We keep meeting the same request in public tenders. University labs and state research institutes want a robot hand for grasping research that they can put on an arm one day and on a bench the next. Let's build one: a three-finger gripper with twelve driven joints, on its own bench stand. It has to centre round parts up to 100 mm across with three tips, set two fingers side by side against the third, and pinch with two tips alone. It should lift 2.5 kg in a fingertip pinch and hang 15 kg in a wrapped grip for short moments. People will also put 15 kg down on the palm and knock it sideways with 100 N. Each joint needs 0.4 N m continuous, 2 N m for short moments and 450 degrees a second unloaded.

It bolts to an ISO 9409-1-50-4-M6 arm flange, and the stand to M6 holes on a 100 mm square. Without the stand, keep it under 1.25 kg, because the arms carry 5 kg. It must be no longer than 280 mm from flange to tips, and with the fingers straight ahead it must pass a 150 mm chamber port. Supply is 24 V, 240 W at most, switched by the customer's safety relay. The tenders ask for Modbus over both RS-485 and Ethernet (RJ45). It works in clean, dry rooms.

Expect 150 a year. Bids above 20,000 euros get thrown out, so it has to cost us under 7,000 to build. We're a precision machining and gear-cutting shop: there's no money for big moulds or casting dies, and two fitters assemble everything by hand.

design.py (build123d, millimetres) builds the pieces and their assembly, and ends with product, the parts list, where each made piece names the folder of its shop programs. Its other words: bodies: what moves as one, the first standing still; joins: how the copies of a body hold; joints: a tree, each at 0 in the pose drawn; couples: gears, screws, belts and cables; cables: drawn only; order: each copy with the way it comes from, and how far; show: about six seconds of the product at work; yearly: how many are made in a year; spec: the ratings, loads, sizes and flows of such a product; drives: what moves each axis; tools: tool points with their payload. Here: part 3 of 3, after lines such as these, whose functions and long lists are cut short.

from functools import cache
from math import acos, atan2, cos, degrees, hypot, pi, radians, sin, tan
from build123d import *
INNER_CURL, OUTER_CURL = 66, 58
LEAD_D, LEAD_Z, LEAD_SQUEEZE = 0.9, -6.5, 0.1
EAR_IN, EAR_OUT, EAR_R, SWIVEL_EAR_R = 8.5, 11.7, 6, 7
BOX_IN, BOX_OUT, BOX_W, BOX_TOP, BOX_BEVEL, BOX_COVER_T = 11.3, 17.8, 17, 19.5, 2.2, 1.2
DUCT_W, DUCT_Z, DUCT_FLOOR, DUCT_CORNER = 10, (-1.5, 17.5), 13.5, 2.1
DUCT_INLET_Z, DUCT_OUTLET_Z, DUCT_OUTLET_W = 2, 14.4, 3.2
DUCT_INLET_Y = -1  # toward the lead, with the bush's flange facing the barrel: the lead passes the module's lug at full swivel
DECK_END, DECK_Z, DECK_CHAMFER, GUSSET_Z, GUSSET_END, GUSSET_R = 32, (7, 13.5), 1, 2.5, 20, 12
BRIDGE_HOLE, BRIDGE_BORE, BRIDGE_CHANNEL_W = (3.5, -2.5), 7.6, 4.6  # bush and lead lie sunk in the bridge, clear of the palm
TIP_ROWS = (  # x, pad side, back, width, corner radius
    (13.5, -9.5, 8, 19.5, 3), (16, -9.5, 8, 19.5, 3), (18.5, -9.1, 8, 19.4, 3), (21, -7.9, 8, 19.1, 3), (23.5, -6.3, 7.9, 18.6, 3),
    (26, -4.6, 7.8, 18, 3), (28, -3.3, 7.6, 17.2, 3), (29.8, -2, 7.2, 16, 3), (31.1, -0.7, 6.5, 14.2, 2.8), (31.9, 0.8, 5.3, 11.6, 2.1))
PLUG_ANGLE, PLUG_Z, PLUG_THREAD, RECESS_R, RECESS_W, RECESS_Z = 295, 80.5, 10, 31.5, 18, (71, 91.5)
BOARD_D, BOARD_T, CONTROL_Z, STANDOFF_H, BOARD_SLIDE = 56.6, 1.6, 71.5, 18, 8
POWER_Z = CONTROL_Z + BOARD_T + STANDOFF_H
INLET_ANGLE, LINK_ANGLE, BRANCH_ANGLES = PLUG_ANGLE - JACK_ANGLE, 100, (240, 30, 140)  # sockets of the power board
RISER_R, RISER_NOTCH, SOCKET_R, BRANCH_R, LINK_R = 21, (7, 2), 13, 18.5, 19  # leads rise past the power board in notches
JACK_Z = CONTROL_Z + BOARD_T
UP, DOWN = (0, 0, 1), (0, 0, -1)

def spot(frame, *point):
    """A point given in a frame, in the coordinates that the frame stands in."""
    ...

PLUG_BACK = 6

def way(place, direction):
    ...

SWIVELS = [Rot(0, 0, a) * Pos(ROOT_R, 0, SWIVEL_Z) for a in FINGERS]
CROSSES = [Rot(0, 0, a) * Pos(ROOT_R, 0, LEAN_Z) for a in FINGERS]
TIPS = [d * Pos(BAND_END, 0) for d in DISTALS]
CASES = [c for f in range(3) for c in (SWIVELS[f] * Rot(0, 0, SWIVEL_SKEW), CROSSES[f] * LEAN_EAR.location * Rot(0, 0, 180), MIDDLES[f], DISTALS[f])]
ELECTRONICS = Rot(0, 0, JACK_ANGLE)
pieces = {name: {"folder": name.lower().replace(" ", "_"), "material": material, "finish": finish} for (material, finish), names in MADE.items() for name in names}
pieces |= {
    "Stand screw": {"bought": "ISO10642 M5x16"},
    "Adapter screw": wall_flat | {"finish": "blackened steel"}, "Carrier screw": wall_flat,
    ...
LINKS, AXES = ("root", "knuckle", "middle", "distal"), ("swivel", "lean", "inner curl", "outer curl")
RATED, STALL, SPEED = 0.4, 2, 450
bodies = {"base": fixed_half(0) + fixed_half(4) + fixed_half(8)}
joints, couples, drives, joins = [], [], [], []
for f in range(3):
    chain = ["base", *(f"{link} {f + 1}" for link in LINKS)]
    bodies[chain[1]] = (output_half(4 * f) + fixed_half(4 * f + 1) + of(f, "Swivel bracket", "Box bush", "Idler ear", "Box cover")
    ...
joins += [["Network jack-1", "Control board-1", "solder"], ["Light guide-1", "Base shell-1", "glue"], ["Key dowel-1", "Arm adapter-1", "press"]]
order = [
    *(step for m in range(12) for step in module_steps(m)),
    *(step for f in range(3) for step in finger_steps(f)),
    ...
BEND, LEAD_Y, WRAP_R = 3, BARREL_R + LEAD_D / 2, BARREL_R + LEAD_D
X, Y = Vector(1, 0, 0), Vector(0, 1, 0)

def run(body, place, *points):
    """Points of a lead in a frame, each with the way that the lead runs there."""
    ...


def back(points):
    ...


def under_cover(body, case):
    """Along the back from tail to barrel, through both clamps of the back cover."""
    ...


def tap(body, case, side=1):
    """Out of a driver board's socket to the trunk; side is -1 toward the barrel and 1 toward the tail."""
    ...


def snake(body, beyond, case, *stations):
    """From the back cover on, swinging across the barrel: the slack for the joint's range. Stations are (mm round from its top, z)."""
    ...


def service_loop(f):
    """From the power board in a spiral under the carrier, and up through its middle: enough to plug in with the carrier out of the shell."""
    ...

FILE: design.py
def finger_leads(f):
    """The trunk, which ends in the distal module, and its taps to the other three."""
    swivel, lean, middle, distal = CASES[4 * f:4 * f + 4]
    root, knuckle, link, tip = (f"{name} {f + 1}" for name in LINKS)
    duct, beside, deck = DUCT_FLOOR + BEND, -BOX_W / 2 - 1.3, DECK_Z[1] + 1.8
    trunk = (
        service_loop(f) + under_cover("base", swivel) + snake("base", root, swivel, (-1, 5), (8, -4), (15, DUCT_INLET_Z))
        + run(root, SWIVELS[f], ((DUCT_FLOOR - 0.3, DUCT_INLET_Y, DUCT_INLET_Z), X), ((duct - 0.1, DUCT_INLET_Y, DUCT_INLET_Z + 3.2), UP),
              ((duct, DUCT_INLET_Y + 1.5, DUCT_OUTLET_Z - BEND), UP),
              ((duct, -2.5, DUCT_OUTLET_Z), -Y), ((duct, beside + BEND, DUCT_OUTLET_Z), -Y), ((duct - BEND, beside, DUCT_OUTLET_Z), -X),
              ((BEND + 0.6 - LEAD_Z, beside, DUCT_OUTLET_Z), -X))
        + under_cover(root, lean) + snake(root, knuckle, lean, (-1, 6.5), (7, -5.5))
        + run(knuckle, CROSSES[f], ((BRIDGE_HOLE[0] - 1, BRIDGE_HOLE[1], deck - BEND), UP),
              ((BRIDGE_HOLE[0] - 1 + BEND, BRIDGE_HOLE[1], deck), X), ((EAR_OUT + 1, BRIDGE_HOLE[1], deck), X))
        + back(under_cover(link, middle) + snake(link, knuckle, middle, (0, 5.5), (WRAP_R * radians(INNER_CURL), -6)))
        + back(tap(tip, distal, -1) + under_cover(tip, distal)[1:] + snake(tip, link, distal, (0, 4.5), (WRAP_R * radians(OUTER_CURL), -6))))
    return [trunk, tap("base", swivel), tap(root, lean), tap(link, middle)]


def riser(angle, start, mouth, bend):
    """Up through a notch of the power board and into the socket behind it."""
    z = POWER_Z + BOARD_T + mouth
    return run("base", ELECTRONICS * Rot(0, 0, angle), *start, ((RISER_R, 0, z - bend), UP), ((RISER_R - bend, 0, z), -X), ((SOCKET_R, 0, z), -X))


# Rails
#   24 V, 10 A at most: from the cell's supply and safety relay, through the power plug and the inlet lead (two AWG 20 cores each way)
#     to the power board: 10 A fuse, surge diode, reverse diode, bulk capacitors, and three branches, each with a 4 A fuse.
#   3.3 V, 0.5 A: step-down converter on the power board; through the link lead to the control board and the network jack.
#   3.3 V, 0.1 A: step-down converter on each driver board, from its branch.
# The bulk capacitors serve the driver boards too, which have room for ceramic ones only.
# Each of the twelve motors (0.19 A at rated torque) is soldered, with its Hall sensors and its winding's thermistor, into the driver board of
#   its module: one DRV8231A (3.7 A) a phase. The chips themselves chop at 0.95 A, which is 2 N m and 0.75 A from the 24 V: 3 A a finger, 9 A in all.
#   The thermistor cuts the current back at 110 deg C. Each absolute encoder is the MA730 on the same board, under the shaft's magnet.
# Each finger has one lead: a trunk from a CLIK-Mate plug (4 A a contact) on the power board, and a spliced tap with a keyed DF52 plug (1.5 A) at each module.
# The trunk is four PTFE cores (24 V and ground AWG 24, RS-485 A and B), twisted in a braided sleeve 2.5 across where they cross a joint.
#   They are clamped side by side under each back cover, and stay side by side for 5 mm beyond it; one core is drawn
# The fingers' RS-485 pair is clamped by a TVS array at the socket of each driver board, and by another on the control board
# The host's RS-485 pair comes by the inlet and link leads, Ethernet by the jack. The lamp is on the power board.
# There is no brake, fan or stop button: the cell's stop button opens the safety relay, which cuts the 24 V to all drives.
cables = [
    *({"d": LEAD_D, "finish": "#77796e rubber", "through": lead} for f in range(3) for lead in finger_leads(f)),
    # The inlet lead and the link lead have six cores each; one is drawn
    {"d": 1.4, "finish": "red rubber", "through": riser(INLET_ANGLE, [((RECESS_R - PLUG_BACK, 0, PLUG_Z), -X), ((RISER_R, 0, PLUG_Z + 4.5), UP)], 3.7, 4.5)},
    {"d": LEAD_D, "finish": "black rubber", "through": riser(LINK_ANGLE, [((LINK_R, 0, JACK_Z + 4.3), UP), ((RISER_R, 0, POWER_Z - 2), UP)], 3, BEND)},
]


def pose(swivel=(0, 0, 0), lean=(0, 0, 0), inner=0, outer=0):
    return {f"{axis} {f + 1}": angle for f in range(3) for axis, angle in zip(AXES, (swivel[f], lean[f], inner, outer))}


product = {
    "name": "Three-finger gripper with twelve driven joints, on its bench stand",
    "yearly": 150,
    "pieces": pieces,
    "bodies": bodies,
    "joins": joins,
    "joints": joints,
    "couples": couples,
    "drives": drives,
    "cables": cables,
    "tools": [{"on": f"Fingertip-{f + 1}", "at": spot(TIPS[f], *TIP_ROWS[5][:2], 0), "payload_kg": 2.5 / 3} for f in range(3)],
    "order": order,
    "show": [
        {"move": pose(inner=-55, outer=-40), "seconds": 1},
        {"move": pose(inner=18, outer=-4), "seconds": 1.2},
        {"move": pose(swivel=(0, 60, -60), inner=-30, outer=-20), "seconds": 1},
        {"move": pose(swivel=(0, 60, -60), inner=15, outer=-4), "seconds": 1},
        {"move": pose(swivel=(-30, -30, -30), lean=(30, 30, 30), inner=-10, outer=0), "seconds": 1},
        {"move": pose(), "seconds": 0.8},
    ],
    "spec": {
        "grams": 1122 + 500, "volts": 24, "watts": 240,
        "mates": [["Arm adapter-1", "PCD 50"]],
        "loads": [  # a pinch at stall, a third of 15 kg on a finger, 15 kg on the palm, a knock on the palm
            {"on": "Fingertip-1", "newtons": 30, "way": way(TIPS[0], (0, 1, 0)), "at": spot(TIPS[0], *TIP_ROWS[5][:2], 0)},
            {"on": "Tip bracket-2", "newtons": 50, "way": UP},
            {"on": "Palm-1", "newtons": 150, "way": DOWN},
            {"on": "Palm-1", "newtons": 100, "way": (1, 0, 0)},
            {"joint": "inner curl 1", "newton_metres": STALL}],
    },
}
